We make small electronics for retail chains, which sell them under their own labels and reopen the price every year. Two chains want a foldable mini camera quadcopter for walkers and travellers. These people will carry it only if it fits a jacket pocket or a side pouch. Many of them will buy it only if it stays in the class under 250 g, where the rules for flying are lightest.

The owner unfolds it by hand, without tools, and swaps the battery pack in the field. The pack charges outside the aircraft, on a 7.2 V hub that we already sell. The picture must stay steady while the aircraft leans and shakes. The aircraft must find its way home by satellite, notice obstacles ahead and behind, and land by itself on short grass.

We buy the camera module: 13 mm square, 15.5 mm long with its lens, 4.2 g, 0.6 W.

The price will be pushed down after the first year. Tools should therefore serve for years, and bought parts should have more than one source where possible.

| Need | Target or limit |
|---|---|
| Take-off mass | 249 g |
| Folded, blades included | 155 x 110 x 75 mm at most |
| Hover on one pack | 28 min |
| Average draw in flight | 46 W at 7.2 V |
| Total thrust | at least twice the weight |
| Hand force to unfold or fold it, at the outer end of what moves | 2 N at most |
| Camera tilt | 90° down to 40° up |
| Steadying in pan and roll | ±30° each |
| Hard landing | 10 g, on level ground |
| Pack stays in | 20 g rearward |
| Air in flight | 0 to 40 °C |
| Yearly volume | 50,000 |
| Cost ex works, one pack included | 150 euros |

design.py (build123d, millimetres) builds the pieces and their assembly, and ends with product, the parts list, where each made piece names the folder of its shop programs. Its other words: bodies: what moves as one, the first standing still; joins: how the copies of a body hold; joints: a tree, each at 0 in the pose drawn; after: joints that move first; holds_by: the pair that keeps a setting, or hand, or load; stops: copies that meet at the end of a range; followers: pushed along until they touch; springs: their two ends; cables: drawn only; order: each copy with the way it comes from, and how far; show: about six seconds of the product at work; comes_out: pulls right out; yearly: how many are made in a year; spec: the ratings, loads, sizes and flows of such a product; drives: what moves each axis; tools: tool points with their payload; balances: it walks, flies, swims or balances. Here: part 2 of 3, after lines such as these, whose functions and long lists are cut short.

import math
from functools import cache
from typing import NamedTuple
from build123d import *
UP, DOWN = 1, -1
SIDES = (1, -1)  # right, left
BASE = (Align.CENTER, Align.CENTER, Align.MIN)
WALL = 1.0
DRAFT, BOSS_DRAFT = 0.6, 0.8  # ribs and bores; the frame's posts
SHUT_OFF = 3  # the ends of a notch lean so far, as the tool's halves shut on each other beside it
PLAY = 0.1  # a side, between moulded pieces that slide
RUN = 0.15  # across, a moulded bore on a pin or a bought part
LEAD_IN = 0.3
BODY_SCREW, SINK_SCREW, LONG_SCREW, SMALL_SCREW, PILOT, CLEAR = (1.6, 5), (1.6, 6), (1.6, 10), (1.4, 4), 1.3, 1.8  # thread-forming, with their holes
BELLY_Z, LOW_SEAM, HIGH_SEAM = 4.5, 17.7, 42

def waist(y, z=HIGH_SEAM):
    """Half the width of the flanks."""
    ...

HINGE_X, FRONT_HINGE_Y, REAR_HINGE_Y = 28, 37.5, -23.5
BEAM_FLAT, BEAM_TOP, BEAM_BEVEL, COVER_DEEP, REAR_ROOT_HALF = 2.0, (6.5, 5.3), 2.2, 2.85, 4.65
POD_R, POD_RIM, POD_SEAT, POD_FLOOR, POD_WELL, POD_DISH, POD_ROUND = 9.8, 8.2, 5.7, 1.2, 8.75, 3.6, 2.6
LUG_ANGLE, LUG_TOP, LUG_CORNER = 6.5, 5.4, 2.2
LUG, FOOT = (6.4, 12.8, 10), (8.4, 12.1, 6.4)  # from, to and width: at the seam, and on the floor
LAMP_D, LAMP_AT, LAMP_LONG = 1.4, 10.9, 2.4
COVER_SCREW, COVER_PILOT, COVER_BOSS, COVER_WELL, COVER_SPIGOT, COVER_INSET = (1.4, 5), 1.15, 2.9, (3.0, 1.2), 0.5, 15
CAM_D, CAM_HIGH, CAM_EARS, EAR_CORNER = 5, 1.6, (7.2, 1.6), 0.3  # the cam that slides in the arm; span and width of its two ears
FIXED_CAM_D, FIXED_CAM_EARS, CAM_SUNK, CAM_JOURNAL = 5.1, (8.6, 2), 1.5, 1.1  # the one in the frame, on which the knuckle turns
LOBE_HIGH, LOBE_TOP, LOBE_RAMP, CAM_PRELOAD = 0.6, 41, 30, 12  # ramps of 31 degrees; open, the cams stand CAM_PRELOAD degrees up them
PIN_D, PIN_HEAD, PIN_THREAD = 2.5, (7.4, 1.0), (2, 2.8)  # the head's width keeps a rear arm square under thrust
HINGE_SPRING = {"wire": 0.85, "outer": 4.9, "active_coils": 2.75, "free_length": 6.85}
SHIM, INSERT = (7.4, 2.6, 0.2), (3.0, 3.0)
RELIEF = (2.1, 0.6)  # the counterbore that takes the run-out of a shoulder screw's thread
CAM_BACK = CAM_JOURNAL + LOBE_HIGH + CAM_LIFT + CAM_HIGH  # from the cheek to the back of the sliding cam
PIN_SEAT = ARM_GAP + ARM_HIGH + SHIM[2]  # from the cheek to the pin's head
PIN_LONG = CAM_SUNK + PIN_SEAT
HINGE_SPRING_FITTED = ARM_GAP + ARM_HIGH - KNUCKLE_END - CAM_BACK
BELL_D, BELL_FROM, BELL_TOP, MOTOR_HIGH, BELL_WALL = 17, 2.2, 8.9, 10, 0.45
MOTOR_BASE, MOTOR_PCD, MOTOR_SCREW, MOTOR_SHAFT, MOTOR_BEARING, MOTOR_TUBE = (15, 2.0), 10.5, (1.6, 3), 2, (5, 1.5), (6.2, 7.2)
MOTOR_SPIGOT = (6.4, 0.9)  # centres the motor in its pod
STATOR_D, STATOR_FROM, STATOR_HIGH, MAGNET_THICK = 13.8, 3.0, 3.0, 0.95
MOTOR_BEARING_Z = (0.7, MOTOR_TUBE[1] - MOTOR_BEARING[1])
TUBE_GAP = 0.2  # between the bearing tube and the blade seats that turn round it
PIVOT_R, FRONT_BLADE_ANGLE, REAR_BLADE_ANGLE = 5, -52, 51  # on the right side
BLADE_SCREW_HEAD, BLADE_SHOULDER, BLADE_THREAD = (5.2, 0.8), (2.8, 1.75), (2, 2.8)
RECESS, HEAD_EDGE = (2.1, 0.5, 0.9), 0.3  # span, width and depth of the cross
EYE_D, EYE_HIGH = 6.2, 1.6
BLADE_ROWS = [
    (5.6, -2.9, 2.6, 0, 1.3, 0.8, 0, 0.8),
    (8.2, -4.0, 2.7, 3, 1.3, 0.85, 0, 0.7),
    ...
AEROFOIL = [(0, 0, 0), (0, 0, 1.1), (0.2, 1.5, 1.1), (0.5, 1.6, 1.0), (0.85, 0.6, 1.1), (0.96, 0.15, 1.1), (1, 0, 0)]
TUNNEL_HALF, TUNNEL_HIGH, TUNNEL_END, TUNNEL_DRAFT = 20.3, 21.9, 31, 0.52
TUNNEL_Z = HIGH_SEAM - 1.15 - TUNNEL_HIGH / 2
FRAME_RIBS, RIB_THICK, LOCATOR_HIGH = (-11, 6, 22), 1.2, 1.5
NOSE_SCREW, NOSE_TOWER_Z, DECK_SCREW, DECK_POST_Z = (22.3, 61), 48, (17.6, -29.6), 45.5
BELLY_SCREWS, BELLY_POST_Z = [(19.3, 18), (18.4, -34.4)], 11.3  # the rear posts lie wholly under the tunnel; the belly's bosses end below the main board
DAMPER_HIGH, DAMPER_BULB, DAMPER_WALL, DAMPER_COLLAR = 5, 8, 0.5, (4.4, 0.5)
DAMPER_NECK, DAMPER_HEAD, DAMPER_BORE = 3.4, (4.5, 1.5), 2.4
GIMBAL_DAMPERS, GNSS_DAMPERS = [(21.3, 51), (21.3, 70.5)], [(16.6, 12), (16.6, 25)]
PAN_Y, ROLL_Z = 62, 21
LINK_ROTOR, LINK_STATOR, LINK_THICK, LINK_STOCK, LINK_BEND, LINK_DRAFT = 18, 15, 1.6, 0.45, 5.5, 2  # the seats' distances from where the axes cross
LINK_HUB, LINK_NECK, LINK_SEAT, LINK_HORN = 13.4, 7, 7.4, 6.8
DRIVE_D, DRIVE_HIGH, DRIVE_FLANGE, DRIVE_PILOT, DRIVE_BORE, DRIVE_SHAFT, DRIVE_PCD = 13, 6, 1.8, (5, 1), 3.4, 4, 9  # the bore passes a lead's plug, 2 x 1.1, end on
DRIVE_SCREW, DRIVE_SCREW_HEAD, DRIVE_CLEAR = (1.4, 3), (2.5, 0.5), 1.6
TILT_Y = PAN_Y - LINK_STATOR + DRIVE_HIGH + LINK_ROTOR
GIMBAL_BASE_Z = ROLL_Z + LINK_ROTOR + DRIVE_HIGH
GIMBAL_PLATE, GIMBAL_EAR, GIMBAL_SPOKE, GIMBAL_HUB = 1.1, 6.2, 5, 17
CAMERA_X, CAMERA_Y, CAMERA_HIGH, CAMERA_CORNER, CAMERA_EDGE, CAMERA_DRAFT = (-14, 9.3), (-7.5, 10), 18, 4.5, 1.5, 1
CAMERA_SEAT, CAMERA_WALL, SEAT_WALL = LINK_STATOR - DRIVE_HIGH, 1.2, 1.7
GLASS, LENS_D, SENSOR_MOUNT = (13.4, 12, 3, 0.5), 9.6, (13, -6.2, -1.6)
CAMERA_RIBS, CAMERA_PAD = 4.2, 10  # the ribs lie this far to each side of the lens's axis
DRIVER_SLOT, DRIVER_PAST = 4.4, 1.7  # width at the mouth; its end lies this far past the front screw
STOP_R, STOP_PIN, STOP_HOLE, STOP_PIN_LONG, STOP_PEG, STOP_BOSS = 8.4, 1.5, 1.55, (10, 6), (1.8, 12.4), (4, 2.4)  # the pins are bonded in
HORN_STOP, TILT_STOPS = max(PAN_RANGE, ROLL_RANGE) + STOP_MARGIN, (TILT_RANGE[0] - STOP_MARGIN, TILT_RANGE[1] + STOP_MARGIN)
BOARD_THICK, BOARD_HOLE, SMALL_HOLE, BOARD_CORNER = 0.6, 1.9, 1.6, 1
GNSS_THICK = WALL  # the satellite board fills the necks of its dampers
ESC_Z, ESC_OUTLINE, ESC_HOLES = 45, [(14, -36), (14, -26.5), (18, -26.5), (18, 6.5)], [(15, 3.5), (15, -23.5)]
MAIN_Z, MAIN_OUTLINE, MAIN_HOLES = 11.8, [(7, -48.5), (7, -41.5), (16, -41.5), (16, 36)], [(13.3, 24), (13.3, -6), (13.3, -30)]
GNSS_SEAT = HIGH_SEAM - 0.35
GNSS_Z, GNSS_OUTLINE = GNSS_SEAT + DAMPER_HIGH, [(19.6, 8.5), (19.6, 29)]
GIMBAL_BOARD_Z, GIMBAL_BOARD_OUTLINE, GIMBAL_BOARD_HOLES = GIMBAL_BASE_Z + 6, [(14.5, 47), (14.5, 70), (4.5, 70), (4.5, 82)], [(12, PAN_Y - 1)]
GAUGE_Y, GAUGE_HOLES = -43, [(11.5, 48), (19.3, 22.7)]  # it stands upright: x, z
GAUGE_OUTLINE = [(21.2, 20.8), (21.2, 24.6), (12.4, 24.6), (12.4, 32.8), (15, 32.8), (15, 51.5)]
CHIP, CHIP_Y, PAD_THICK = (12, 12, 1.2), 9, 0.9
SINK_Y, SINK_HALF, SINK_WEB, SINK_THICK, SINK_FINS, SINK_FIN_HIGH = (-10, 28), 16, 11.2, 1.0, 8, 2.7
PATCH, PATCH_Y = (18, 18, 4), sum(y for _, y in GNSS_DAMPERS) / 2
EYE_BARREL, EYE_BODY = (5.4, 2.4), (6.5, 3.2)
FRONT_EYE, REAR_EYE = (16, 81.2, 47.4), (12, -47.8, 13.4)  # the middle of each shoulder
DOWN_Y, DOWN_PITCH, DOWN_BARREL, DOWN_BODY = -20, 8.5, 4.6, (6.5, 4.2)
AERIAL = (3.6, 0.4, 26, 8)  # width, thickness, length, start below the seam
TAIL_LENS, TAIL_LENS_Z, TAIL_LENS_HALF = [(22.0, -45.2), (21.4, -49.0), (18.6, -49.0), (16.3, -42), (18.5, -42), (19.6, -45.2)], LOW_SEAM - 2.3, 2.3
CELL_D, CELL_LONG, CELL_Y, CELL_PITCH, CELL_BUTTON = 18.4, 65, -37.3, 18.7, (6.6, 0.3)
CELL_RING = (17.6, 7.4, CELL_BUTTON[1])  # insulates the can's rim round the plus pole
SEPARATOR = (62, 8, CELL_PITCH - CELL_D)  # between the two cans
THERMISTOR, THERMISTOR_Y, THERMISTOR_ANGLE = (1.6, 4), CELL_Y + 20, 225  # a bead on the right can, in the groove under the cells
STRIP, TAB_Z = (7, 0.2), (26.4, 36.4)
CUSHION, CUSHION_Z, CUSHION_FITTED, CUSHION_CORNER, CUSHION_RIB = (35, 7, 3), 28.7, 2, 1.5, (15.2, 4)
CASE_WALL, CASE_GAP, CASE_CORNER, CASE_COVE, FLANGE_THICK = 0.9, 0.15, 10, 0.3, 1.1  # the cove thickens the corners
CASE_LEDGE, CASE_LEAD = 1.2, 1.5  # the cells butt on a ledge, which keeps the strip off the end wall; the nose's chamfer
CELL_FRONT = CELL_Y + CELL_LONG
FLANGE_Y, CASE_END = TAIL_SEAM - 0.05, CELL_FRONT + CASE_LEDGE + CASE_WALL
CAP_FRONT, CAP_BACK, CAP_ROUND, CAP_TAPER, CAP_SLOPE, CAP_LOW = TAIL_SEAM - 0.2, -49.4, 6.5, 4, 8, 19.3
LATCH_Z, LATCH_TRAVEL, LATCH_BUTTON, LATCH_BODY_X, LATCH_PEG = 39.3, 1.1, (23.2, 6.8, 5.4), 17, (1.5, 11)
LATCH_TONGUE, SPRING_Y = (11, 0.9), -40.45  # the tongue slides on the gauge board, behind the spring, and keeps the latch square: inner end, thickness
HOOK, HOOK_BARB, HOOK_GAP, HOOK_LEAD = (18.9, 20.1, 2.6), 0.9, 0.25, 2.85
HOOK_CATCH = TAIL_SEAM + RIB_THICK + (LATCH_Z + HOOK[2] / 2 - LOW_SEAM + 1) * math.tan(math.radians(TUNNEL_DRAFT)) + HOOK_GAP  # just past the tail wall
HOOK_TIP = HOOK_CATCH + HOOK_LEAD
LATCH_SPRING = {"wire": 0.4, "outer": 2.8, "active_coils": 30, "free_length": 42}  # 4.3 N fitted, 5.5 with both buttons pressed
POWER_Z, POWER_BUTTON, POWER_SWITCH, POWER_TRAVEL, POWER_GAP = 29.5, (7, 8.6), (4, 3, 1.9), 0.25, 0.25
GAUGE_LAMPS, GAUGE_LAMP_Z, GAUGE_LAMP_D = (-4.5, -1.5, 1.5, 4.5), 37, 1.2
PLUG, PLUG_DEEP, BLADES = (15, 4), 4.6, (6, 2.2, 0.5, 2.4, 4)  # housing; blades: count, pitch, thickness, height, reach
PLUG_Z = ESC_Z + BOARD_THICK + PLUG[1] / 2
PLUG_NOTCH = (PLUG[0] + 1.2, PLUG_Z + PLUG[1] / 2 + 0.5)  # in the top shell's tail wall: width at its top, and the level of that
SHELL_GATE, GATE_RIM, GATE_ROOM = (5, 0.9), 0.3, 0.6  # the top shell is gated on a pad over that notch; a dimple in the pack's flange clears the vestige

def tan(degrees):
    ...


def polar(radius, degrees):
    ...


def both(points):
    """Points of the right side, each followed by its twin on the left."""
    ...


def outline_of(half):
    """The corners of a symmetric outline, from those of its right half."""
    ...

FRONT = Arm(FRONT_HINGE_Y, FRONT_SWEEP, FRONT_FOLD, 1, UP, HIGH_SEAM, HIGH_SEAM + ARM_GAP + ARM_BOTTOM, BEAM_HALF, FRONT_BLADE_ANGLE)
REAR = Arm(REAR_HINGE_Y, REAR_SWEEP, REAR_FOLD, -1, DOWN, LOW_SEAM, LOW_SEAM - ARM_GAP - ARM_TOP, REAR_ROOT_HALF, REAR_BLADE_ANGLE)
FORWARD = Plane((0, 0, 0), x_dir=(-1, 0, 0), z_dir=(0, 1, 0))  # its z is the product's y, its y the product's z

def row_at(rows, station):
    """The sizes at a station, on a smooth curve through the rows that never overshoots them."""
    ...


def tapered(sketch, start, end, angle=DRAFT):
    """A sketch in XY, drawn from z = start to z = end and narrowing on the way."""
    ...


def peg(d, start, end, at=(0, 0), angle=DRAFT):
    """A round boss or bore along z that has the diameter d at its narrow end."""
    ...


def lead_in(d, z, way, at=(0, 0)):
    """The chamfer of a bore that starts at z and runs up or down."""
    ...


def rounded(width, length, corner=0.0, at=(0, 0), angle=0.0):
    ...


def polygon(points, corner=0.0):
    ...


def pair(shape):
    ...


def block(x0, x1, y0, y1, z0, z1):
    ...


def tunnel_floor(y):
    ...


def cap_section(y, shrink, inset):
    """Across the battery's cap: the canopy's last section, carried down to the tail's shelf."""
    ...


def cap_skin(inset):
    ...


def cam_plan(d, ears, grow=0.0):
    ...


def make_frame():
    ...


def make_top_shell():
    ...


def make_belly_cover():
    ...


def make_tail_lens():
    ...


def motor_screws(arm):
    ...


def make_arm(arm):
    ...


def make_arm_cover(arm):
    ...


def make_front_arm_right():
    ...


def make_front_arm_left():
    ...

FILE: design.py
def make_rear_arm_right():
    return make_arm(REAR)


def make_rear_arm_left():
    return mirror(make_arm(REAR), Plane.XZ)


def make_front_cover_right():
    return make_arm_cover(FRONT)


def make_front_cover_left():
    return mirror(make_arm_cover(FRONT), Plane.XZ)


def make_rear_cover_right():
    return make_arm_cover(REAR)


def make_rear_cover_left():
    return mirror(make_arm_cover(REAR), Plane.XZ)


def face_cam(d, high, ears, ear_high, lobe_angle):
    """Its back lies on z = 0 and its ears along x; two lobes with screw-shaped ramps stand on its face."""
    with BuildPart() as lobes:
        for turn in (lobe_angle, lobe_angle + 180):
            for part in (0, 1 / 3, 2 / 3, 1):
                half = LOBE_TOP / 2 + (1 - part) * LOBE_RAMP
                with BuildSketch(Plane.XY.offset(high + part * LOBE_HIGH)):
                    add(polygon([polar(radius, turn + way * half) for radius, way in ((0.8, -1), (d, -1), (d, 1), (0.8, 1))]))
            loft()
        Cylinder(d / 2, 2 * high, align=BASE, mode=Mode.INTERSECT)
    with BuildPart() as cam:
        extrude(cam_plan(d, ears), amount=ear_high)
        chamfer(cam.faces().sort_by(Axis.Z)[0].edges(), LEAD_IN / 2)
        Cylinder(d / 2, high, align=BASE)
        add(lobes.part)
        Cylinder((PIN_D + RUN) / 2, 4 * high, mode=Mode.SUBTRACT)
        add(lead_in(PIN_D + RUN - 0.2, 0, UP), mode=Mode.SUBTRACT)
    return cam.part


def make_hinge_cam():
    return face_cam(CAM_D, CAM_HIGH, CAM_EARS, CAM_HIGH, 0)


def make_fixed_cam():
    return face_cam(FIXED_CAM_D, CAM_SUNK + CAM_JOURNAL, FIXED_CAM_EARS, CAM_SUNK, 90)


def cross(span, wide):
    """The outline of a driver's cross recess."""
    return [tuple(Vector(x, y).rotate(Axis.Z, turn))[:2] for turn in range(0, 360, 90) for x, y in ((span / 2, -wide / 2), (span / 2, wide / 2), (wide / 2, wide / 2))]


def shoulder_screw(head, shank, thread):
    """The head stands on z = 0, the shoulder and the thread point down."""
    with BuildPart() as screw:
        Cylinder(head[0] / 2, head[1], align=BASE)
        fillet(screw.edges().group_by(Axis.Z)[-1], HEAD_EDGE)
        add([peg(shank[0], 0, -shank[1], angle=0), peg(thread[0], -shank[1], -shank[1] - thread[1], angle=0)])
        chamfer(screw.edges().group_by(Axis.Z)[0], 0.2)
        add(tapered(polygon(cross(*RECESS[:2])), head[1], head[1] - RECESS[2], 0), mode=Mode.SUBTRACT)
    return screw.part


def make_hinge_pin():
    return shoulder_screw(PIN_HEAD, (PIN_D, PIN_LONG), PIN_THREAD)


def ring(outer, inner, high, z=0.0):
    with BuildPart() as part:
        with BuildSketch(Plane.XY.offset(z)):
            Circle(outer / 2)
            Circle(inner / 2, mode=Mode.SUBTRACT)
        extrude(amount=high)
    return part.part


def make_hinge_spring():
    return ring(HINGE_SPRING["outer"], HINGE_SPRING["outer"] - 2 * HINGE_SPRING["wire"], HINGE_SPRING_FITTED)


def make_hinge_shim():
    return ring(*SHIM)


def make_hinge_insert():
    with BuildPart() as insert:
        add(ring(INSERT[0], PIN_THREAD[0], -INSERT[1]))
        add(peg(RELIEF[0], 0, -RELIEF[1], angle=0), mode=Mode.SUBTRACT)
    return insert.part


# ---------------------------------------------------------------- Rotors


def make_motor_base():
    """Three feet, a spigot and the bearing tube. The leads leave between two feet, along +x."""
    with BuildPart() as base:
        with BuildSketch():
            Circle(MOTOR_BASE[0] / 2)
            with PolarLocations(MOTOR_BASE[0] / 2, 3):
                Circle(3.2, mode=Mode.SUBTRACT)
            with PolarLocations(MOTOR_PCD / 2, 3, 60):
                Circle(MOTOR_SCREW[0] / 2, mode=Mode.SUBTRACT)
        extrude(amount=MOTOR_BASE[1])
        add(peg(MOTOR_SPIGOT[0], 0, -MOTOR_SPIGOT[1], angle=0))
        chamfer(base.edges().group_by(Axis.Z)[0], LEAD_IN)
        Cylinder(MOTOR_TUBE[0] / 2, MOTOR_TUBE[1], align=BASE)
        Cylinder(MOTOR_BEARING[0] / 2 - 0.4, MOTOR_TUBE[1], align=BASE, mode=Mode.SUBTRACT)
        add([peg(MOTOR_BEARING[0], -MOTOR_SPIGOT[1], MOTOR_BEARING_Z[0] + MOTOR_BEARING[1], angle=0), peg(MOTOR_BEARING[0], MOTOR_BEARING_Z[1], MOTOR_TUBE[1], angle=0)], mode=Mode.SUBTRACT)
    return base.part


def make_motor_stator():
    """Nine wound teeth."""
    with BuildPart() as stator:
        with BuildSketch(Plane.XY.offset(STATOR_FROM)):
            Circle(STATOR_D / 2)
            Circle(STATOR_D / 2 - 0.6, mode=Mode.SUBTRACT)
            with PolarLocations(STATOR_D / 2, 9, 20):
                Rectangle(2, 1, mode=Mode.SUBTRACT)
            Circle(MOTOR_TUBE[0] / 2 + 0.8)
            Circle(MOTOR_TUBE[0] / 2, mode=Mode.SUBTRACT)
        extrude(amount=STATOR_HIGH)
        with Locations((0, 0, STATOR_FROM + STATOR_HIGH / 2)), PolarLocations((STATOR_D + MOTOR_TUBE[0]) / 4 + 0.1, 9):
            Box((STATOR_D - MOTOR_TUBE[0]) / 2 - 1.1, 2.4, STATOR_HIGH + 1.4)
    return stator.part


def make_motor_bearing():
    return ring(MOTOR_BEARING[0], MOTOR_SHAFT + 0.06, MOTOR_BEARING[1])


def make_motor_bell():
    """Flux ring, twelve magnets, spoked top with the two blade seats, and the shaft with its collar."""
    inside, top = BELL_D / 2 - BELL_WALL, BELL_TOP - 1.4
    with BuildPart() as bell:
        with BuildSketch(Plane.XY.offset(top)):
            Circle(inside - 0.5)
            Circle(2.2, mode=Mode.SUBTRACT)
            Rectangle(BELL_D, 4.4, mode=Mode.SUBTRACT)
            with PolarLocations(0, 2, 62, 112):
                Rectangle(BELL_D, 0.9, mode=Mode.SUBTRACT)
        windows = extrude(amount=2, mode=Mode.PRIVATE)
        add(peg(BELL_D, BELL_FROM, BELL_TOP, angle=0))
        chamfer(bell.edges().group_by(Axis.Z)[-1], 0.4)
        add([peg(2 * inside, BELL_FROM, top, angle=0), windows], mode=Mode.SUBTRACT)
        with BuildSketch(Plane.XY.offset(STATOR_FROM)):
            Circle(inside)
            Circle(inside - MAGNET_THICK, mode=Mode.SUBTRACT)
            with PolarLocations(inside, 12):
                Rectangle(3, 0.8, mode=Mode.SUBTRACT)
        extrude(amount=STATOR_HIGH)
        seats = both([(PIVOT_R, 0)])
        add([peg(4.4, top - 0.4, MOTOR_HIGH, at, 0) for at in seats])
        add(peg(MOTOR_TUBE[0] + 2 * TUBE_GAP, BELL_FROM, top, angle=0), mode=Mode.SUBTRACT)
        add([peg(MOTOR_SHAFT, 0.1, BELL_TOP + 0.3, angle=0), peg(3.2, 0.1, MOTOR_BEARING_Z[0] - 0.05, angle=0), peg(3.2, MOTOR_TUBE[1] + 0.05, top, angle=0)])
        add([peg(d, z, MOTOR_HIGH, at, 0) for d, z in ((BLADE_THREAD[0], top - 1), (RELIEF[0], MOTOR_HIGH - RELIEF[1])) for at in seats], mode=Mode.SUBTRACT)
    return bell.part


def blade_rows():
    """Three sections from each row to the next."""
    radii = [row[0] for row in BLADE_ROWS]
    return [*(row_at(BLADE_ROWS, a + (b - a) * k / 3) for a, b in zip(radii, radii[1:]) for k in range(3)), BLADE_ROWS[-1]]


def blade_line(radius, lead, trail, pitch, thick, high, camber, edge, way):
    """Control points of the upper (1) or lower (-1) face of a section, or of its mean line (0), about the pivot."""
    rise = (trail - lead) / 2 * tan(pitch)
    return [Vector(radius - PIVOT_R, lead + (trail - lead) * f, high + rise * (1 - 2 * f) + bow * camber + way * (edge + swell * (thick - edge)) / 2) for f, bow, swell in AEROFOIL]


@cache
def blade_clockwise():
    """Its eye stands on z = 0; it points along +x and leads with its -y edge."""
    sections = []
    for row in blade_rows():
        upper, lower = blade_line(*row, UP), blade_line(*row, DOWN)
        sections.append(Wire([Edge.make_bezier(*points) for points in (upper, (upper[-1], lower[-1]), lower[::-1], (lower[0], upper[0]))]))
    with BuildPart() as blade:
        add(Solid.make_loft(sections))
        Cylinder(EYE_D / 2, EYE_HIGH, align=BASE)
        Cylinder((BLADE_SHOULDER[0] + RUN) / 2, 3 * EYE_HIGH, mode=Mode.SUBTRACT)
    return blade.part


def make_blade_cw():
    return blade_clockwise()


def make_blade_ccw():
    return mirror(blade_clockwise(), Plane.XZ)


def make_blade_screw():
    return shoulder_screw(BLADE_SCREW_HEAD, BLADE_SHOULDER, BLADE_THREAD)


# ---------------------------------------------------------------- Gimbal


def damper_room(past=0.0):
    """The hollow of a damper: its bore and the inside of its bulb."""
    end, middle = WALL + DAMPER_HEAD[1] + past, DAMPER_HIGH / 2
    foot, top = ((DAMPER_COLLAR[0] / 2, middle + way * (middle - DAMPER_COLLAR[1] - DAMPER_WALL)) for way in (DOWN, UP))
    with BuildPart() as room:
        with BuildSketch(Plane.XZ):
            with BuildLine():
                Polyline(foot, (DAMPER_BORE / 2, foot[1]), (DAMPER_BORE / 2, past - end), (0, past - end), (0, DAMPER_HIGH + end), (DAMPER_BORE / 2, DAMPER_HIGH + end), (DAMPER_BORE / 2, top[1]), top)
                ThreePointArc(foot, (DAMPER_BULB / 2 - DAMPER_WALL, middle), top)
            make_face()
        revolve(axis=Axis.Z)
    return room.part


def make_damper():
    """It stands on z = 0: a thin bulb between two collars, with a neck and a barbed head through each of the two plates."""
    (head, head_high), (collar, collar_high), neck = DAMPER_HEAD, DAMPER_COLLAR, DAMPER_NECK / 2
    half = [(collar / 2, collar_high), (collar / 2, 0), (neck, 0), (neck, -WALL), (head / 2, -WALL), (head / 2, -WALL - 0.5), (neck, -WALL - head_high), (0, -WALL - head_high)]
    with BuildPart() as damper:
        with BuildSketch(Plane.XZ):
            with BuildLine():
                Polyline(*half, *((r, DAMPER_HIGH - z) for r, z in reversed(half)))
                ThreePointArc(half[0], (DAMPER_BULB / 2, DAMPER_HIGH / 2), (collar / 2, DAMPER_HIGH - collar_high))
            make_face()
        revolve(axis=Axis.Z)
        add(damper_room(), mode=Mode.SUBTRACT)
    return damper.part


def drive_screws():
    return [(side * DRIVE_PCD / 2, 0) for side in SIDES]


def make_gimbal_base():
    """Its underside lies on z = 0, about the pan axis."""
    ears = [Vector(x, y - PAN_Y) for x, y in both(GIMBAL_DAMPERS)]
    posts, post_high = [(x, y - PAN_Y) for x, y in both(GIMBAL_BOARD_HOLES)], GIMBAL_BOARD_Z - GIMBAL_BASE_Z
    with BuildPart() as base:
        with BuildSketch():
            Circle(GIMBAL_HUB / 2)
            RectangleRounded(2 * posts[0][0] + GIMBAL_SPOKE, 2 * GIMBAL_SPOKE, 2)
            for ear in ears:
                add(rounded(ear.length, GIMBAL_SPOKE, at=ear / 2, angle=math.degrees(math.atan2(ear.Y, ear.X))))
            with Locations(*ears):
                Circle(GIMBAL_EAR / 2)
        extrude(amount=GIMBAL_PLATE)
        add([tapered(rounded(ear.length - 8.5, WALL, at=ear * (0.5 + 0.5 / ear.length), angle=math.degrees(math.atan2(ear.Y, ear.X))), 0, WALL + 0.9, 0) for ear in ears])
        add([peg(DRIVE_PCD + 3, 0, LINK_THICK, angle=0), peg(STOP_BOSS[0], 0, STOP_BOSS[1], (STOP_R, 0)), *(peg(COVER_BOSS + 0.3, 0, post_high, at) for at in posts)])
        holes = [(DRIVE_PILOT[0] + PLAY, (0, 0)), (STOP_HOLE, (STOP_R, 0)), *((DRIVE_CLEAR, at) for at in drive_screws()), *((DAMPER_NECK, tuple(ear)) for ear in ears)]
        add([*(peg(d, -1, 5, at, 0) for d, at in holes), *(peg(COVER_PILOT, post_high, post_high - SMALL_SCREW[1], at, 0) for at in posts)], mode=Mode.SUBTRACT)
    return base.part


@cache
def link_casting():
    """An elbow about the crossing of two axes: the rotor's hub with its two stop horns on +y, the stator's on -x, parted at z = 0."""
    top, inner, thick, reach = LINK_ROTOR + LINK_STOCK, -LINK_STATOR + LINK_STOCK, LINK_THICK + LINK_STOCK, LINK_HUB / 2 + 1
    with BuildSketch() as elbow:
        add(polygon([(reach, top), (inner - thick, top), (inner - thick, -reach), (inner, -reach), (inner, top - thick), (reach, top - thick)]))
        fillet(elbow.vertices().sort_by_distance((inner - thick, top))[0], LINK_BEND)
        fillet(elbow.vertices().sort_by_distance((inner, top - thick))[0], LINK_BEND - thick)
    with BuildSketch() as paddle:
        Circle(LINK_HUB / 2)
        Rectangle(30, LINK_NECK, align=(Align.MIN, Align.CENTER))
        fillet(paddle.vertices().filter_by(lambda v: 0 < v.X < LINK_HUB and abs(v.Y) > 1), 4)
    notch = -STOP_PIN / 2 / math.sin(math.radians(HORN_STOP))  # where the horns' flanks would meet
    with BuildSketch() as horned:
        add(polygon(outline_of([(0, notch), ((LINK_HORN - notch) * tan(HORN_STOP), LINK_HORN), (LINK_SEAT - 0.3, LINK_HORN), (LINK_SEAT - 0.1, 0), (LINK_HUB / 4, -LINK_HUB / 2 + 1)])))
        add(paddle.sketch)
    along_y, along_x = Plane((0, 0, 0), x_dir=(-1, 0, 0), z_dir=(0, 1, 0)), Plane((0, 0, 0), x_dir=(0, 1, 0), z_dir=(-1, 0, 0))
    with BuildPart() as outline:
        add([plane * tapered(plan.sketch, LINK_HUB / 2 + 2, LINK_ROTOR + 2, 0) for plane, plan in ((along_y, horned), (along_x, paddle))])
    with BuildPart() as link:
        add([tapered(elbow.sketch, 0, way * reach, LINK_DRAFT) for way in (UP, DOWN)])
        add(outline.part, mode=Mode.INTERSECT)
    return link.part


def make_gimbal_link():
    """Both seats are milled flat, each with a reamed hole for the motor's pilot between two screw holes. The stop pin stands beside the stator."""
    rotor_seat, stator_seat = Plane((0, LINK_ROTOR, 0), x_dir=(1, 0, 0), z_dir=(0, 1, 0)), Plane((-LINK_STATOR, 0, 0), x_dir=(0, -1, 0), z_dir=(1, 0, 0))
    with BuildPart() as link:
        add(link_casting())
        for seat in (rotor_seat, stator_seat):
            with Locations(seat):
                with Locations((-LINK_SEAT, 0)):
                    Box(2 * LINK_HUB, 2 * LINK_HUB, 1, align=(Align.MIN, Align.CENTER, Align.MIN), mode=Mode.SUBTRACT)
                Cylinder(DRIVE_PILOT[0] / 2, 6, mode=Mode.SUBTRACT)
                with Locations(*drive_screws()):
                    Cylinder(DRIVE_CLEAR / 2, 6, mode=Mode.SUBTRACT)
        with Locations(stator_seat), Locations((-STOP_R, 0)):
            Cylinder(STOP_HOLE / 2, 6, mode=Mode.SUBTRACT)
    return link.part


def stop_pin(long):
    with BuildPart() as pin:
        Cylinder(STOP_PIN / 2, long, align=BASE)
        chamfer(pin.edges().filter_by(GeomType.CIRCLE), LEAD_IN / 2)
    return pin.part


def make_long_stop_pin():
    return stop_pin(STOP_PIN_LONG[0])


def make_short_stop_pin():
    return stop_pin(STOP_PIN_LONG[1])


def drive_half(way):
    """The flange of a gimbal motor's half, on z = 0, with its pilot and two tapped holes."""
    with BuildPart() as half:
        add([peg(DRIVE_D, 0, way * DRIVE_FLANGE, angle=0), peg(DRIVE_PILOT[0] - 0.02, 0, -way * DRIVE_PILOT[1], angle=0)])
        chamfer(half.edges().group_by(Axis.Z)[0 if way == UP else -1], LEAD_IN)
        add([peg(DRIVE_SCREW[0], 0, way * DRIVE_FLANGE, at, 0) for at in drive_screws()], mode=Mode.SUBTRACT)
    return half.part


def make_gimbal_stator():
    """Flange, tube with its two bearings, and six coils with the Hall sensors between them."""
    with BuildPart() as stator:
        add([drive_half(UP), peg(DRIVE_SHAFT + 2.6, 0, DRIVE_HIGH - DRIVE_FLANGE - 0.1, angle=0)])
        with Locations((0, 0, DRIVE_HIGH / 2)), PolarLocations(DRIVE_D / 2 - 2.4, 6, 30):
            Box(1.9, 2.2, DRIVE_HIGH - 2 * DRIVE_FLANGE - 0.5)
        Cylinder(DRIVE_SHAFT / 2 + 0.03, 3 * DRIVE_HIGH, mode=Mode.SUBTRACT)
    return stator.part


def make_gimbal_rotor():
    """Cup with its magnet ring, on a hollow shaft."""
    with BuildPart() as rotor:
        add(drive_half(DOWN).moved(Pos(0, 0, DRIVE_HIGH)))
        add([ring(DRIVE_D, DRIVE_D - 2.2, DRIVE_HIGH - 2 * DRIVE_FLANGE - 0.2, DRIVE_FLANGE + 0.2), peg(DRIVE_SHAFT, -DRIVE_PILOT[1], DRIVE_HIGH, angle=0)])
        Cylinder(DRIVE_BORE / 2, 3 * DRIVE_HIGH, mode=Mode.SUBTRACT)
    return rotor.part


def camera_plan(inset):
    left, right = CAMERA_X[0] + inset, CAMERA_X[1] - inset * SEAT_WALL / CAMERA_WALL  # thicker under the tilt motor's seat
    return rounded(right - left, CAMERA_HIGH - 2 * inset, CAMERA_CORNER - inset, (-(left + right) / 2, 0))


def camera_skin(inset):
    with BuildPart() as skin:
        add(tapered(camera_plan(inset), CAMERA_Y[0] - inset, CAMERA_Y[1] - 1.45 * inset, CAMERA_DRAFT))
        fillet(skin.faces().sort_by(Axis.Z)[-1].edges(), max(CAMERA_EDGE - inset, 0.4))
    return FORWARD * skin.part


def tilt_seat():
    """The spot face for the tilt motor's flange, and the holes for its pilot and its two screws."""
    holes = [peg(d, CAMERA_SEAT - SEAT_WALL - 0.2, CAMERA_SEAT + 1, at, 0) for d, at in ((DRIVE_PILOT[0] + RUN, (0, 0)), *((DRIVE_CLEAR, at) for at in drive_screws()))]
    return Plane.YZ * (peg(DRIVE_D + 0.6, CAMERA_SEAT, CAMERA_SEAT + 20, angle=0) + holes)


def tilt_pegs():
    """Each meets the roll link's pin, which lies straight behind the axis, at one end of the tilt."""
    apart = 2 * math.degrees(math.asin((STOP_PIN + STOP_PEG[0]) / 4 / STOP_R))
    return [Plane.YZ * peg(STOP_PEG[0], CAMERA_SEAT - 3, STOP_PEG[1], tuple(polar(STOP_R, 180 - end - math.copysign(apart, end))), 0) for end in TILT_STOPS]


def driver_slot():
    """In the housing's left wall, in line with the tilt rotor's screws; a tongue of the back shuts it."""
    return FORWARD * tapered(rounded(4 * CAMERA_WALL, DRIVER_SLOT, at=(-CAMERA_X[0], 0)), CAMERA_Y[0], DRIVE_PCD / 2 + DRIVER_PAST, SHUT_OFF)


def make_camera_housing():
    """About the crossing of the roll and tilt axes. Eight ribs square the module and give it a shoulder; a seat on its right takes the tilt motor."""
    front, (wide, high, corner, thick), (size, back, shoulder_y) = CAMERA_Y[1], GLASS, SENSOR_MOUNT
    square = lambda side, start, end, angle: FORWARD * tapered(rounded(side, side), start, end, angle)
    with BuildPart() as ribs:
        bars = [rounded(3 * CAMERA_HIGH, RIB_THICK + 0.15, at=polar(CAMERA_RIBS, turn + 90), angle=turn) for turn in range(0, 360, 90)]
        add([FORWARD * tapered(bar, front, back + 0.4) for bar in bars])
        add([square(size + RUN + 0.1, back, shoulder_y, DRAFT), square(size + 2, back, back + 1.2, 45), square(LENS_D + 1.4, shoulder_y, front, DRAFT)], mode=Mode.SUBTRACT)
    with BuildPart() as housing:
        add([camera_skin(0), *tilt_pegs()])
        add([camera_skin(CAMERA_WALL) - ribs.part, tilt_seat(), driver_slot()], mode=Mode.SUBTRACT)
        add([FORWARD * tapered(rounded(wide + 2 * PLAY, high + 2 * PLAY, corner + PLAY), front - thick - PLAY, front + 1, 0), FORWARD * peg(LENS_D + RUN, 0, front, angle=0)], mode=Mode.SUBTRACT)
    return housing.part


def make_camera_back():
    """Its spigot and its tongue point along +z."""
    back = CAMERA_Y[0]
    with BuildPart() as cover:
        add(tapered(camera_plan(0), back, back - CAMERA_WALL, 8))
        fillet(cover.faces().sort_by(Axis.Z)[0].edges(), CAMERA_WALL - 0.4)
        add(tapered(camera_plan(CAMERA_WALL + RUN / 2), back, back + 1, 0) - tapered(camera_plan(CAMERA_WALL + WALL), back, back + 1, 0))
        # the tongue's faces lean with the housing's wall, its edges with the slot
        at, tip = (-CAMERA_X[0] - CAMERA_WALL / 2 - 0.25, 0), DRIVE_PCD / 2 + DRIVER_PAST - RUN
        add(tapered(rounded(CAMERA_WALL + 0.4, DRIVER_SLOT, at=at), back, tip, CAMERA_DRAFT) & tapered(rounded(4 * CAMERA_WALL, DRIVER_SLOT - RUN, at=at), back, tip, SHUT_OFF))
    return cover.part


def make_camera_pad():
    return slab(CAMERA_PAD, CAMERA_PAD, SENSOR_MOUNT[1] - CAMERA_Y[0], 1)


def make_camera_module():
    """Sensor board, mount and lens barrel, along +z."""
    size, back, front = SENSOR_MOUNT
    with BuildPart() as module:
        add([tapered(rounded(size, size, 1.5), back, front, 0), peg(LENS_D, front, CAMERA_Y[1] - GLASS[3] - 2 * PLAY, angle=0)])
        add(peg(LENS_D - 5.5, CAMERA_Y[1], CAMERA_Y[1] - 2, angle=40), mode=Mode.SUBTRACT)
    return module.part


def make_camera_glass():
    with BuildPart() as glass:
        extrude(rounded(*GLASS[:3]), amount=GLASS[3])
    return glass.part


# ---------------------------------------------------------------- Boards, sink and sensors


def bare_board(half, holes, hole=BOARD_HOLE, thick=BOARD_THICK):
    with BuildPart() as board:
        with BuildSketch():
            add(polygon(outline_of(half), BOARD_CORNER))
            with Locations(*both(holes)):
                Circle(hole / 2, mode=Mode.SUBTRACT)
        extrude(amount=thick)
    return board.part


def make_motor_board():
    return bare_board(ESC_OUTLINE, ESC_HOLES)


def make_main_board():
    return bare_board(MAIN_OUTLINE, MAIN_HOLES)


def make_satellite_board():
    return bare_board(GNSS_OUTLINE, GNSS_DAMPERS, DAMPER_NECK, GNSS_THICK)


def make_gimbal_board():
    return bare_board(GIMBAL_BOARD_OUTLINE, GIMBAL_BOARD_HOLES, SMALL_HOLE)


def make_gauge_board():
    return bare_board(GAUGE_OUTLINE, GAUGE_HOLES, SMALL_HOLE)


def sink_section():
    """Across the sink, with z = 0 on the board: two flanges, a sunk web and the fins."""
    web = -CHIP[2] - PAD_THICK
    under, pitch = web - SINK_THICK, (2 * SINK_WEB - SINK_THICK) / (SINK_FINS - 1)
    fins = [(-SINK_WEB + k * pitch + dx, under - dz) for k in range(SINK_FINS) for dx, dz in ((0, 0), (0, SINK_FIN_HIGH), (SINK_THICK, SINK_FIN_HIGH), (SINK_THICK, 0))][1:-1]
    flange = [(SINK_WEB, -SINK_THICK), (SINK_HALF, -SINK_THICK), (SINK_HALF, 0), (SINK_WEB - SINK_THICK, 0), (SINK_WEB - SINK_THICK, web)]
    return [*fins, *flange, *((-x, z) for x, z in reversed(flange))]


def make_heat_sink():
    with BuildPart() as sink:
        with BuildSketch(Plane.XZ.offset(-SINK_Y[1])):
            add(polygon(sink_section()))
        extrude(amount=SINK_Y[1] - SINK_Y[0])
        with Locations(*both(MAIN_HOLES[:2])):
            Cylinder(BOARD_HOLE / 2, 4 * SINK_THICK, mode=Mode.SUBTRACT)
    return sink.part


def slab(width, length, high, corner=0.0):
    with BuildPart() as part:
        extrude(rounded(width, length, corner), amount=high)
    return part.part


def make_processor():
    return slab(*CHIP)


def make_thermal_pad():
    return slab(CHIP[0], CHIP[1], PAD_THICK, 1)


def make_patch_aerial():
    return slab(*PATCH, 2)


def make_leg_aerial():
    return slab(AERIAL[1], AERIAL[0], AERIAL[2])


def make_arm_lamp():
    with BuildPart() as lamp:
        Cylinder(LAMP_D / 2, LAMP_LONG, align=BASE)
    return lamp.part


def sensor(body, barrel):
    """A square body below z = 0, and a barrel with a dished window above."""
    with BuildPart() as module:
        add([tapered(rounded(body[0], body[0], 0.6), 0, -body[1], 0), peg(barrel[0], 0, barrel[1], angle=0)])
        add(peg(barrel[0] - 3, barrel[1], barrel[1] - 0.5, angle=55), mode=Mode.SUBTRACT)
    return module.part


def make_obstacle_camera():
    return sensor(EYE_BODY, EYE_BARREL)


def make_down_sensor():
    return sensor(DOWN_BODY, (DOWN_BARREL, MAIN_Z - DOWN_BODY[1] - BELLY_Z - 0.4))

def pan_screw(size, head, tip=0.0):
    (d, long), (head_d, head_high) = size, head
    with BuildPart() as screw:
        Cylinder(head_d / 2, head_high, align=BASE)
        fillet(screw.edges().group_by(Axis.Z)[-1], 0.45 * head_high)
        add(peg(d, 0, tip - long, angle=0))
        if tip:
            add(peg(0.2 * d, tip - long, -long, angle=math.degrees(math.atan2(0.4 * d, tip))))
        add(tapered(polygon(cross(0.55 * head_d, 0.14 * head_d)), head_high, 0.3 * head_high, 0), mode=Mode.SUBTRACT)
    return screw.part


def tapping_screw(size):
    return pan_screw(size, (1.9 * size[0], 0.83 * size[0]), 0.8 * size[0])


def make_body_screw():
    return tapping_screw(BODY_SCREW)


def make_sink_screw():
    return tapping_screw(SINK_SCREW)


def make_small_screw():
    return tapping_screw(SMALL_SCREW)


def make_long_screw():
    return tapping_screw(LONG_SCREW)


def make_cover_screw():
    return tapping_screw(COVER_SCREW)


def make_motor_screw():
    return pan_screw(MOTOR_SCREW, (3.2, 1.3))


def make_gimbal_screw():
    return pan_screw(DRIVE_SCREW, DRIVE_SCREW_HEAD)


# ---------------------------------------------------------------- Battery


def sleeve(inset, end):
    grow = CASE_GAP + inset
    plan = rounded(2 * (TUNNEL_HALF - grow), TUNNEL_HIGH - 2 * grow, CASE_CORNER - inset + min(inset, CASE_COVE), (0, TUNNEL_Z))
    return FORWARD * tapered(plan, FLANGE_Y - FLANGE_THICK - inset if inset else CAP_FRONT, end, TUNNEL_DRAFT)


def button_notches():
    x, long, high = LATCH_BUTTON
    return pair(FORWARD * tapered(rounded(8, high + 2 * PLAY + 0.1, at=(-x, LATCH_Z)), CAP_FRONT + 1, FLANGE_Y - FLANGE_THICK - long - 2 * PLAY))


def gate_dimple(grow=0.0):
    """In the flange, across from the top shell's gate; grown by a wall, it is the bulge behind."""
    (wide, high), rim = SHELL_GATE, GATE_ROOM + 0.4 + grow
    plan = rounded(wide + 2 * rim, high + 2 * rim, rim, (0, PLUG_NOTCH[1] + high / 2))
    return FORWARD * tapered(plan, FLANGE_Y, FLANGE_Y - GATE_ROOM - grow, 15)


def make_battery_case():
    """The sleeve round the cells with its chamfered nose, and the flange that carries the gauge board and shuts the cap."""
    back = FLANGE_Y - FLANGE_THICK
    with BuildPart() as case:
        add(sleeve(0, CASE_END))
        chamfer(case.faces().sort_by(Axis.Y)[-1].edges(), CASE_LEAD)
        add(Solid.make_loft([cap_section(y, 0, WALL + 0.02) for y in (FLANGE_Y, back)], ruled=True))
        tongue = block(HOOK[1], waist(back) - 0.1, CAP_FRONT, back, LATCH_Z - LATCH_BUTTON[2] / 2, LATCH_Z + LATCH_BUTTON[2] / 2)
        add([*pair(tongue), gate_dimple(WALL), *(FORWARD * peg(COVER_BOSS, back, GAUGE_Y, at) for at in both(GAUGE_HOLES))])
        hook_window = block(HOOK[0] - LATCH_TRAVEL, HOOK[1], FLANGE_Y + 1, back - 1, LATCH_Z - HOOK[2] / 2 - PLAY, LATCH_Z + HOOK[2] / 2 + PLAY)
        plug_window = FORWARD * tapered(rounded(PLUG[0] + 2 * PLAY, PLUG[1] + 2 * PLAY, at=(0, PLUG_Z)), back - 1, FLANGE_Y + 1, 0)
        pilots = [FORWARD * peg(COVER_PILOT, GAUGE_Y, GAUGE_Y + SMALL_SCREW[1] - 0.4, at, 0) for at in both(GAUGE_HOLES)]
        rooms = [sleeve(CASE_WALL, CELL_FRONT), sleeve(CASE_WALL + CASE_LEDGE, CASE_END - CASE_WALL)]
        add([*rooms, *pair(hook_window), plug_window, gate_dimple(), *pilots], mode=Mode.SUBTRACT)
    return case.part


def make_battery_cap():
    """Two crossed ribs reach past the gauge board and press the cushion on the cells."""
    x, wide = CUSHION_RIB
    with BuildPart() as room:
        add(cap_skin(WALL))
        bars = [rounded(*size, at=at) for size in ((RIB_THICK, CUSHION[1]), (wide, RIB_THICK)) for at in both([(x, CUSHION_Z)])]
        add([FORWARD * tapered(bar, CAP_BACK, CELL_Y - STRIP[1] - CUSHION_FITTED) for bar in bars], mode=Mode.SUBTRACT)
    with BuildPart() as cap:
        add(cap_skin(0))
        add(room.part, mode=Mode.SUBTRACT)
        split(bisect_by=FORWARD.offset(CAP_FRONT), keep=Keep.BOTTOM)
        holes = [(POWER_BUTTON[0] + 2 * PLAY, (0, POWER_Z)), *((GAUGE_LAMP_D, (x, GAUGE_LAMP_Z)) for x in GAUGE_LAMPS)]
        add([FORWARD * peg(d, CAP_BACK - 1, CAP_BACK + 2, at, 0) for d, at in holes], mode=Mode.SUBTRACT)
        add(button_notches(), mode=Mode.SUBTRACT)
    return cap.part


def make_battery_latch():
    """The right one, about its middle plane: button, tongue, hook with its lead-in, and the peg that guides the spring."""
    (face, long, high), (inner, outer, hook_high) = LATCH_BUTTON, HOOK
    front, back, (tip, thick) = FLANGE_Y - FLANGE_THICK - PLAY, GAUGE_Y + PLAY, LATCH_TONGUE
    with BuildPart() as latch:
        with BuildSketch():
            add(polygon([(LATCH_BODY_X, front), (face, front), (face, front - long), (LATCH_BODY_X, front - long)], 0.5))
            add(polygon([(LATCH_BODY_X, front), (inner, front), (inner, back), (tip, back), (tip, back + thick), (LATCH_BODY_X, back + thick)]))
        extrude(amount=high / 2, both=True)
        with BuildSketch():
            add(polygon([(inner, front - 1), (outer, front - 1), (outer, HOOK_CATCH), (outer + HOOK_BARB, HOOK_CATCH), (outer + HOOK_BARB, HOOK_CATCH + 0.5), (outer - 0.2, HOOK_TIP), (inner, HOOK_TIP)]))
        extrude(amount=hook_high / 2, both=True)
        add(Plane.YZ * peg(LATCH_PEG[0], LATCH_BODY_X, LATCH_BODY_X - LATCH_PEG[1], (SPRING_Y, 0), 0))
        add([tapered(rounded(2.2, long - 2.2, 0.4, (LATCH_BODY_X + 2.1, front - long / 2)), way * high / 2, way * 0.7, 1) for way in (UP, DOWN)], mode=Mode.SUBTRACT)
    return latch.part


def make_latch_spring():
    return ring(LATCH_SPRING["outer"], LATCH_SPRING["outer"] - 2 * LATCH_SPRING["wire"], 2 * LATCH_BODY_X)


def make_power_button():
    """Its face lies on z = 0; the flange bears on the inside of the cap, and the pin stands just clear of the switch."""
    (face, flange), stem = POWER_BUTTON, GAUGE_Y - BOARD_THICK - POWER_SWITCH[2] - POWER_GAP - CAP_BACK
    with BuildPart() as button:
        Cylinder(face / 2, WALL, align=BASE)
        chamfer(button.edges().group_by(Axis.Z)[0], 0.2)
        add([peg(flange, WALL, 2 * WALL, angle=0), peg(1.8, 2 * WALL, stem, angle=3)])
    return button.part


def make_power_switch():
    with BuildPart() as switch:
        Box(*POWER_SWITCH[:2], POWER_SWITCH[2] - 0.5, align=BASE)
        add(peg(1.9, 0.6 - POWER_TRAVEL, POWER_SWITCH[2], angle=0), mode=Mode.SUBTRACT)
    return switch.part


def make_power_stem():
    with BuildPart() as stem:
        add(peg(1.8, 0.6, POWER_SWITCH[2], angle=0))
    return stem.part


def make_cell():
    with BuildPart() as cell:
        Cylinder(CELL_D / 2, CELL_LONG - CELL_BUTTON[1], align=BASE)
        chamfer(cell.edges().filter_by(GeomType.CIRCLE), 0.4)
        Cylinder(CELL_BUTTON[0] / 2, CELL_LONG, align=BASE)
    return cell.part


def make_cell_ring():
    return ring(*CELL_RING)


def make_cell_separator():
    return slab(*SEPARATOR)


def make_cell_thermistor():
    with BuildPart() as bead:
        Cylinder(THERMISTOR[0] / 2, THERMISTOR[1], align=BASE)
        fillet(bead.edges().group_by(Axis.Z)[-1], 0.5)
    return bead.part


def make_series_strip():
    return slab(CELL_PITCH + STRIP[0], *STRIP)


def make_cell_tab():
    return slab(STRIP[0], TAB_Z[1] - TAB_Z[0], STRIP[1])


def make_cell_cushion():
    return slab(*CUSHION, CUSHION_CORNER)


def plug_blades(start, end):
    count, pitch, thick, high, _ = BLADES
    return [tapered(rounded(thick, high, at=((k - (count - 1) / 2) * pitch, 0)), start, end, 0) for k in range(count)]


def make_battery_socket():
    """It stands on the gauge board and reaches through the flange."""
    deep = FLANGE_Y - 0.2 - GAUGE_Y
    with BuildPart() as socket:
        Box(*PLUG, deep, align=BASE)
        add(plug_blades(deep, deep - BLADES[4] - 0.4), mode=Mode.SUBTRACT)
    return socket.part


def make_battery_plug():
    """It lies at the back edge of the motor board; its blades point along -z."""
    with BuildPart() as plug:
        Box(*PLUG, PLUG_DEEP, align=BASE)
        add(plug_blades(0, FLANGE_Y - 0.2 - BLADES[4] - ESC_OUTLINE[0][1]))
    return plug.part


# ---------------------------------------------------------------- Places

ARMS = [(arm, side) for arm in (FRONT, REAR) for side in SIDES]
ARM_NAMES = ["front right", "front left", "rear right", "rear left"]
X, Y, Z = Vector(1, 0, 0), Vector(0, 1, 0), Vector(0, 0, 1)


def place(at, z_dir=Z, x_dir=None):
    return Plane(Vector(at), x_dir=x_dir or (Y if abs(Vector(z_dir).X) > 0.9 else X), z_dir=z_dir).location


def heading(side, degrees):
    return polar(1, degrees if side > 0 else 180 - degrees)


def on_arm(arm, side, at=(0, 0), z=0.0, turn=0.0):
    """A place on an arm, given as for the right one."""
    u, v = tuple(at)[:2]
    return place((side * HINGE_X, arm.hinge_y, arm.seam_z), Z, heading(side, arm.sweep)) * Location((u, side * v, z), side * turn)


def on_hinge(arm, side, distance, way=1, angle=0.0):
    """A place on a hinge's axis, at a distance from the frame's cheek."""
    return place((side * HINGE_X, arm.hinge_y, arm.cheek_z + arm.way * distance), Z * (arm.way * way), heading(side, angle))


def on_motor(arm, side, z=0.0):
    return on_arm(arm, side, arm.motor, POD_SEAT + z, arm.lead_angle)


def on_bell(arm, side):
    return Location(on_motor(arm, side).position, side * arm.blade_angle)


def on_pivot(arm, side, k, z=0.0):
    return on_bell(arm, side) * Rot(0, 0, 180 * k) * Pos(PIVOT_R, 0, MOTOR_HIGH + z)


def clockwise(arm, side):
    return arm.hand * side < 0


def aerial_place(side):
    """Against the outer wall inside a leg."""
    lean = (LUG[1] - FOOT[1]) / FRONT.seam_z
    start = FRONT.motor + polar(LUG[1] - WALL - AERIAL[1] / 2 - lean * AERIAL[3] - 0.02, LUG_ANGLE)
    return on_arm(FRONT, side, start, -AERIAL[3], LUG_ANGLE) * Rot(0, 180 + math.degrees(math.atan(lean)), 0)


PAN_LINK, ROLL_LINK = place((0, PAN_Y, ROLL_Z), X, Y), place((0, TILT_Y, ROLL_Z), Z, -X)
CAMERA = Pos(0, TILT_Y, ROLL_Z)
GIMBAL_STATORS = [place((0, PAN_Y, GIMBAL_BASE_Z), -Z), *(link * place((-LINK_STATOR, 0, 0), X) for link in (PAN_LINK, ROLL_LINK))]
CELLS = [place((side * CELL_PITCH / 2, CELL_FRONT if side > 0 else CELL_Y, TUNNEL_Z), -Y * side) for side in SIDES]
ON_CAN = place(Vector(CELL_PITCH / 2, THERMISTOR_Y, TUNNEL_Z) + polar((CELL_D + THERMISTOR[0]) / 2, THERMISTOR_ANGLE).rotate(Axis.X, 90), Y)
STOP_PINS = [place((STOP_R, PAN_Y, GIMBAL_BASE_Z + STOP_BOSS[1]), -Z), *(link * place((-LINK_STATOR - LINK_THICK, STOP_R, 0), X) for link in (PAN_LINK, ROLL_LINK))]
GIMBAL_SCREWS = [
    *(Pos(x, PAN_Y, GIMBAL_BASE_Z + LINK_THICK) for x, _ in drive_screws()),
    *(link * at for link in (PAN_LINK, ROLL_LINK) for at in (*(place((x, LINK_ROTOR - LINK_THICK, 0), -Y) for x, _ in drive_screws()), *(place((-LINK_STATOR - LINK_THICK, y, 0), -X) for y, _ in drive_screws()))),
    *(CAMERA * place((CAMERA_X[1] - SEAT_WALL - (y - CAMERA_Y[0] + CAMERA_WALL) * tan(CAMERA_DRAFT), y, 0), -X) for y, _ in drive_screws()),
]
BODY_SCREWS = [
    *(Pos(x, y, ESC_Z + BOARD_THICK) for x, y in both(ESC_HOLES)),
    *(place((x, y, NOSE_TOWER_Z - WALL), -Z) for x, y in both([NOSE_SCREW])),
    *(place((x, y, MAIN_Z), -Z) for x, y in both(MAIN_HOLES[2:])),
    *(place((x, y, BELLY_POST_Z - WALL), -Z) for x, y in both(BELLY_SCREWS)),
]
DECK_UNDERSIDE = 2 * TUNNEL_Z - tunnel_floor(DECK_SCREW[1] + 1.5)
GAUGE_BACK = GAUGE_Y - BOARD_THICK

if __name__ == "__main__":
    cam, pin, hinge_spring, shim, insert = make_hinge_cam(), make_hinge_pin(), make_hinge_spring(), make_hinge_shim(), make_hinge_insert()
    motor_base, stator, bearing, bell = make_motor_base(), make_motor_stator(), make_motor_bearing(), make_motor_bell()
    blade_cw, blade_ccw, blade_screw = make_blade_cw(), make_blade_ccw(), make_blade_screw()
    link, gimbal_stator, gimbal_rotor, damper = make_gimbal_link(), make_gimbal_stator(), make_gimbal_rotor(), make_damper()
    eye, down_sensor, aerial, lamp, tail_lens = make_obstacle_camera(), make_down_sensor(), make_leg_aerial(), make_arm_lamp(), make_tail_lens()
    body_screw, sink_screw, long_screw, small_screw = make_body_screw(), make_sink_screw(), make_long_screw(), make_small_screw()
    cover_screw, motor_screw, gimbal_screw = make_cover_screw(), make_motor_screw(), make_gimbal_screw()
    cell, cell_ring, tab, latch = make_cell(), make_cell_ring(), make_cell_tab(), make_battery_latch()
    fixed_cam, long_pin = make_fixed_cam(), make_long_stop_pin()
    assembly = Compound(children=[
        Location() * make_frame(),  # Frame-1
        Location() * make_top_shell(),  # Top shell-1
        Location() * make_belly_cover(),  # Belly cover-1
        *[place((0, 0, TAIL_LENS_Z), Z * side, X * side) * tail_lens for side in SIDES],  # Tail lens
        on_arm(FRONT, 1) * make_front_arm_right(),  # Front right arm-1
        on_arm(FRONT, -1) * make_front_arm_left(),  # Front left arm-1
        on_arm(REAR, 1) * make_rear_arm_right(),  # Rear right arm-1
        on_arm(REAR, -1) * make_rear_arm_left(),  # Rear left arm-1
        on_arm(FRONT, 1) * make_front_cover_right(),  # Front right cover-1
        on_arm(FRONT, -1) * make_front_cover_left(),  # Front left cover-1
        on_arm(REAR, 1) * make_rear_cover_right(),  # Rear right cover-1
        on_arm(REAR, -1) * make_rear_cover_left(),  # Rear left cover-1
        *[aerial_place(side) * aerial for side in SIDES],  # Leg aerial
        *[on_arm(FRONT, side, FRONT.motor + polar(LAMP_AT, LUG_ANGLE), LUG_TOP - LAMP_LONG) * lamp for side in SIDES],  # Arm lamp
        *[on_hinge(arm, side, -CAM_SUNK) * insert for arm, side in ARMS],  # Hinge insert
        *[on_hinge(arm, side, -CAM_SUNK, 1, arm.cam_angle) * fixed_cam for arm, side in ARMS],  # Fixed cam
        *[on_hinge(arm, side, CAM_BACK, -1, arm.sweep) * cam for arm, side in ARMS],  # Hinge cam
        *[on_hinge(arm, side, PIN_SEAT, -1) * shim for arm, side in ARMS],  # Hinge shim
        *[on_hinge(arm, side, CAM_BACK) * hinge_spring for arm, side in ARMS],  # Hinge spring
        *[on_hinge(arm, side, PIN_SEAT) * pin for arm, side in ARMS],  # Hinge pin
        *[on_motor(arm, side) * motor_base for arm, side in ARMS],  # Motor base
        *[on_motor(arm, side) * stator for arm, side in ARMS],  # Motor stator
        *[on_motor(arm, side, z) * bearing for arm, side in ARMS for z in MOTOR_BEARING_Z],  # Motor bearing
        *[on_bell(arm, side) * bell for arm, side in ARMS],  # Motor bell
        *[on_pivot(arm, side, k, RUN / 2) * blade_cw for arm, side in ARMS if clockwise(arm, side) for k in (0, 1)],  # Clockwise blade
        *[on_pivot(arm, side, k, RUN / 2) * blade_ccw for arm, side in ARMS if not clockwise(arm, side) for k in (0, 1)],  # Anticlockwise blade
        *[on_pivot(arm, side, k, BLADE_SHOULDER[1]) * blade_screw for arm, side in ARMS for k in (0, 1)],  # Blade screw
        *[on_arm(arm, side, at, POD_SEAT - POD_FLOOR) * Rot(180, 0, 0) * motor_screw for arm, side in ARMS for at in motor_screws(arm)],  # Motor screw
        *[on_arm(arm, side, at, COVER_WELL[1] - COVER_DEEP) * Rot(180, 0, 0) * cover_screw for arm, side in ARMS for at in arm.screws],  # Cover screw
        *[Pos(x, y, GIMBAL_BOARD_Z + BOARD_THICK) * small_screw for x, y in both(GIMBAL_BOARD_HOLES)],  # Small screw
        *[place((x, GAUGE_BACK, z), -Y) * small_screw for x, z in both(GAUGE_HOLES)],  # Small screw
        *[at * body_screw for at in BODY_SCREWS],  # Body screw
        *[place((x, y, MAIN_Z - SINK_THICK), -Z) * sink_screw for x, y in both(MAIN_HOLES[:2])],  # Sink screw
        *[place((x, y, DECK_UNDERSIDE), -Z) * long_screw for x, y in both([DECK_SCREW])],  # Long screw
        *[Pos(x, y, GIMBAL_BASE_Z - DAMPER_HIGH) * damper for x, y in both(GIMBAL_DAMPERS)],  # Damper
        *[Pos(x, y, GNSS_SEAT) * damper for x, y in both(GNSS_DAMPERS)],  # Damper
        Pos(0, PAN_Y, GIMBAL_BASE_Z) * make_gimbal_base(),  # Gimbal base-1
        *[at * link for at in (PAN_LINK, ROLL_LINK)],  # Gimbal link
        *[at * gimbal_stator for at in GIMBAL_STATORS],  # Gimbal stator
        *[at * Rot(0, 0, turn) * gimbal_rotor for at, turn in zip(GIMBAL_STATORS, (90, 90, 0))],  # Gimbal rotor
        *[at * long_pin for at in STOP_PINS[:2]],  # Long stop pin
        STOP_PINS[2] * make_short_stop_pin(),  # Short stop pin-1
        *[at * gimbal_screw for at in GIMBAL_SCREWS],  # Gimbal screw
        CAMERA * make_camera_housing(),  # Camera housing-1
        CAMERA * FORWARD.location * make_camera_back(),  # Camera back-1
        CAMERA * FORWARD.location * make_camera_module(),  # Camera module-1
        CAMERA * FORWARD.location * Pos(0, 0, CAMERA_Y[0]) * make_camera_pad(),  # Camera pad-1
        CAMERA * FORWARD.location * Pos(0, 0, CAMERA_Y[1] - GLASS[3] - PLAY) * make_camera_glass(),  # Camera glass-1
        Pos(0, 0, GIMBAL_BOARD_Z) * make_gimbal_board(),  # Gimbal board-1
        Pos(0, 0, ESC_Z) * make_motor_board(),  # Motor board-1
        place((0, ESC_OUTLINE[0][1], PLUG_Z), Y) * make_battery_plug(),  # Battery plug-1
        Pos(0, 0, GNSS_Z) * make_satellite_board(),  # Satellite board-1
        Pos(0, PATCH_Y, GNSS_Z + GNSS_THICK) * make_patch_aerial(),  # Patch aerial-1
        Pos(0, 0, MAIN_Z) * make_main_board(),  # Main board-1
        Pos(0, CHIP_Y, MAIN_Z - CHIP[2]) * make_processor(),  # Processor-1
        Pos(0, CHIP_Y, MAIN_Z - CHIP[2] - PAD_THICK) * make_thermal_pad(),  # Thermal pad-1
        Pos(0, 0, MAIN_Z) * make_heat_sink(),  # Heat sink-1
        place((0, DOWN_Y, MAIN_Z - DOWN_BODY[1]), -Z) * down_sensor,  # Down camera-1
        place((-DOWN_PITCH, DOWN_Y, MAIN_Z - DOWN_BODY[1]), -Z) * down_sensor,  # Range sensor-1
        place((DOWN_PITCH, DOWN_Y, MAIN_Z - DOWN_BODY[1]), -Z) * down_sensor,  # Landing lamp-1
        *[place(at, Y * way) * eye for middle, way in ((FRONT_EYE, 1), (REAR_EYE, -1)) for at in both([middle])],  # Obstacle camera
        Location() * make_battery_case(),  # Battery case-1
        Location() * make_battery_cap(),  # Battery cap-1
        *[at * cell for at in CELLS],  # Cell
        *[at * Pos(0, 0, CELL_LONG - CELL_BUTTON[1]) * cell_ring for at in CELLS],  # Cell ring
        place((-SEPARATOR[2] / 2, CELL_Y + CELL_LONG / 2, TUNNEL_Z), X) * make_cell_separator(),  # Cell separator-1
        ON_CAN * make_cell_thermistor(),  # Cell thermistor-1
        place((0, CELL_FRONT, TUNNEL_Z), Y) * make_series_strip(),  # Series strip-1
        *[place((side * CELL_PITCH / 2, CELL_Y, sum(TAB_Z) / 2), -Y) * tab for side in SIDES],  # Cell tab
        place((0, CELL_Y - STRIP[1], CUSHION_Z), -Y) * make_cell_cushion(),  # Cell cushion-1
        place((0, GAUGE_Y, 0), -Y) * make_gauge_board(),  # Gauge board-1
        place((0, GAUGE_Y, PLUG_Z), Y) * make_battery_socket(),  # Battery socket-1
        place((0, GAUGE_BACK, POWER_Z), -Y) * make_power_switch(),  # Power switch-1
        place((0, GAUGE_BACK, POWER_Z), -Y) * make_power_stem(),  # Power switch stem-1
        place((0, CAP_BACK, POWER_Z), Y) * make_power_button(),  # Power button-1
        *[place((0, 0, LATCH_Z), Z * side, X * side) * latch for side in SIDES],  # Battery latch
        place((-LATCH_BODY_X, SPRING_Y, LATCH_Z), X) * make_latch_spring(),  # Latch spring-1
    ])


# ---------------------------------------------------------------- Leads


def xyz(vector):
    return [round(v, 3) for v in Vector(vector)]


def stop(body, at, way):
    return [body, xyz(at), xyz(Vector(way).normalized())]


def in_arm(k, points):
    """Points and directions of a lead in arm k, given as for the right arm."""
    arm, side = ARMS[k]
    origin = on_arm(arm, side).position
    return [stop(f"{ARM_NAMES[k]} arm", on_arm(arm, side, at, Vector(at).Z).position, on_arm(arm, side, way, Vector(way).Z).position - origin) for at, way in points]


def in_body(body, points, side=1):
    return [stop(body, (side * at[0], *tuple(at)[1:]), (side * way[0], *tuple(way)[1:])) for at, way in ((tuple(a), tuple(w)) for a, w in points)]


def lead(d, finish, *runs):
    return {"d": d, "finish": finish, "through": [point for run in runs for point in run]}
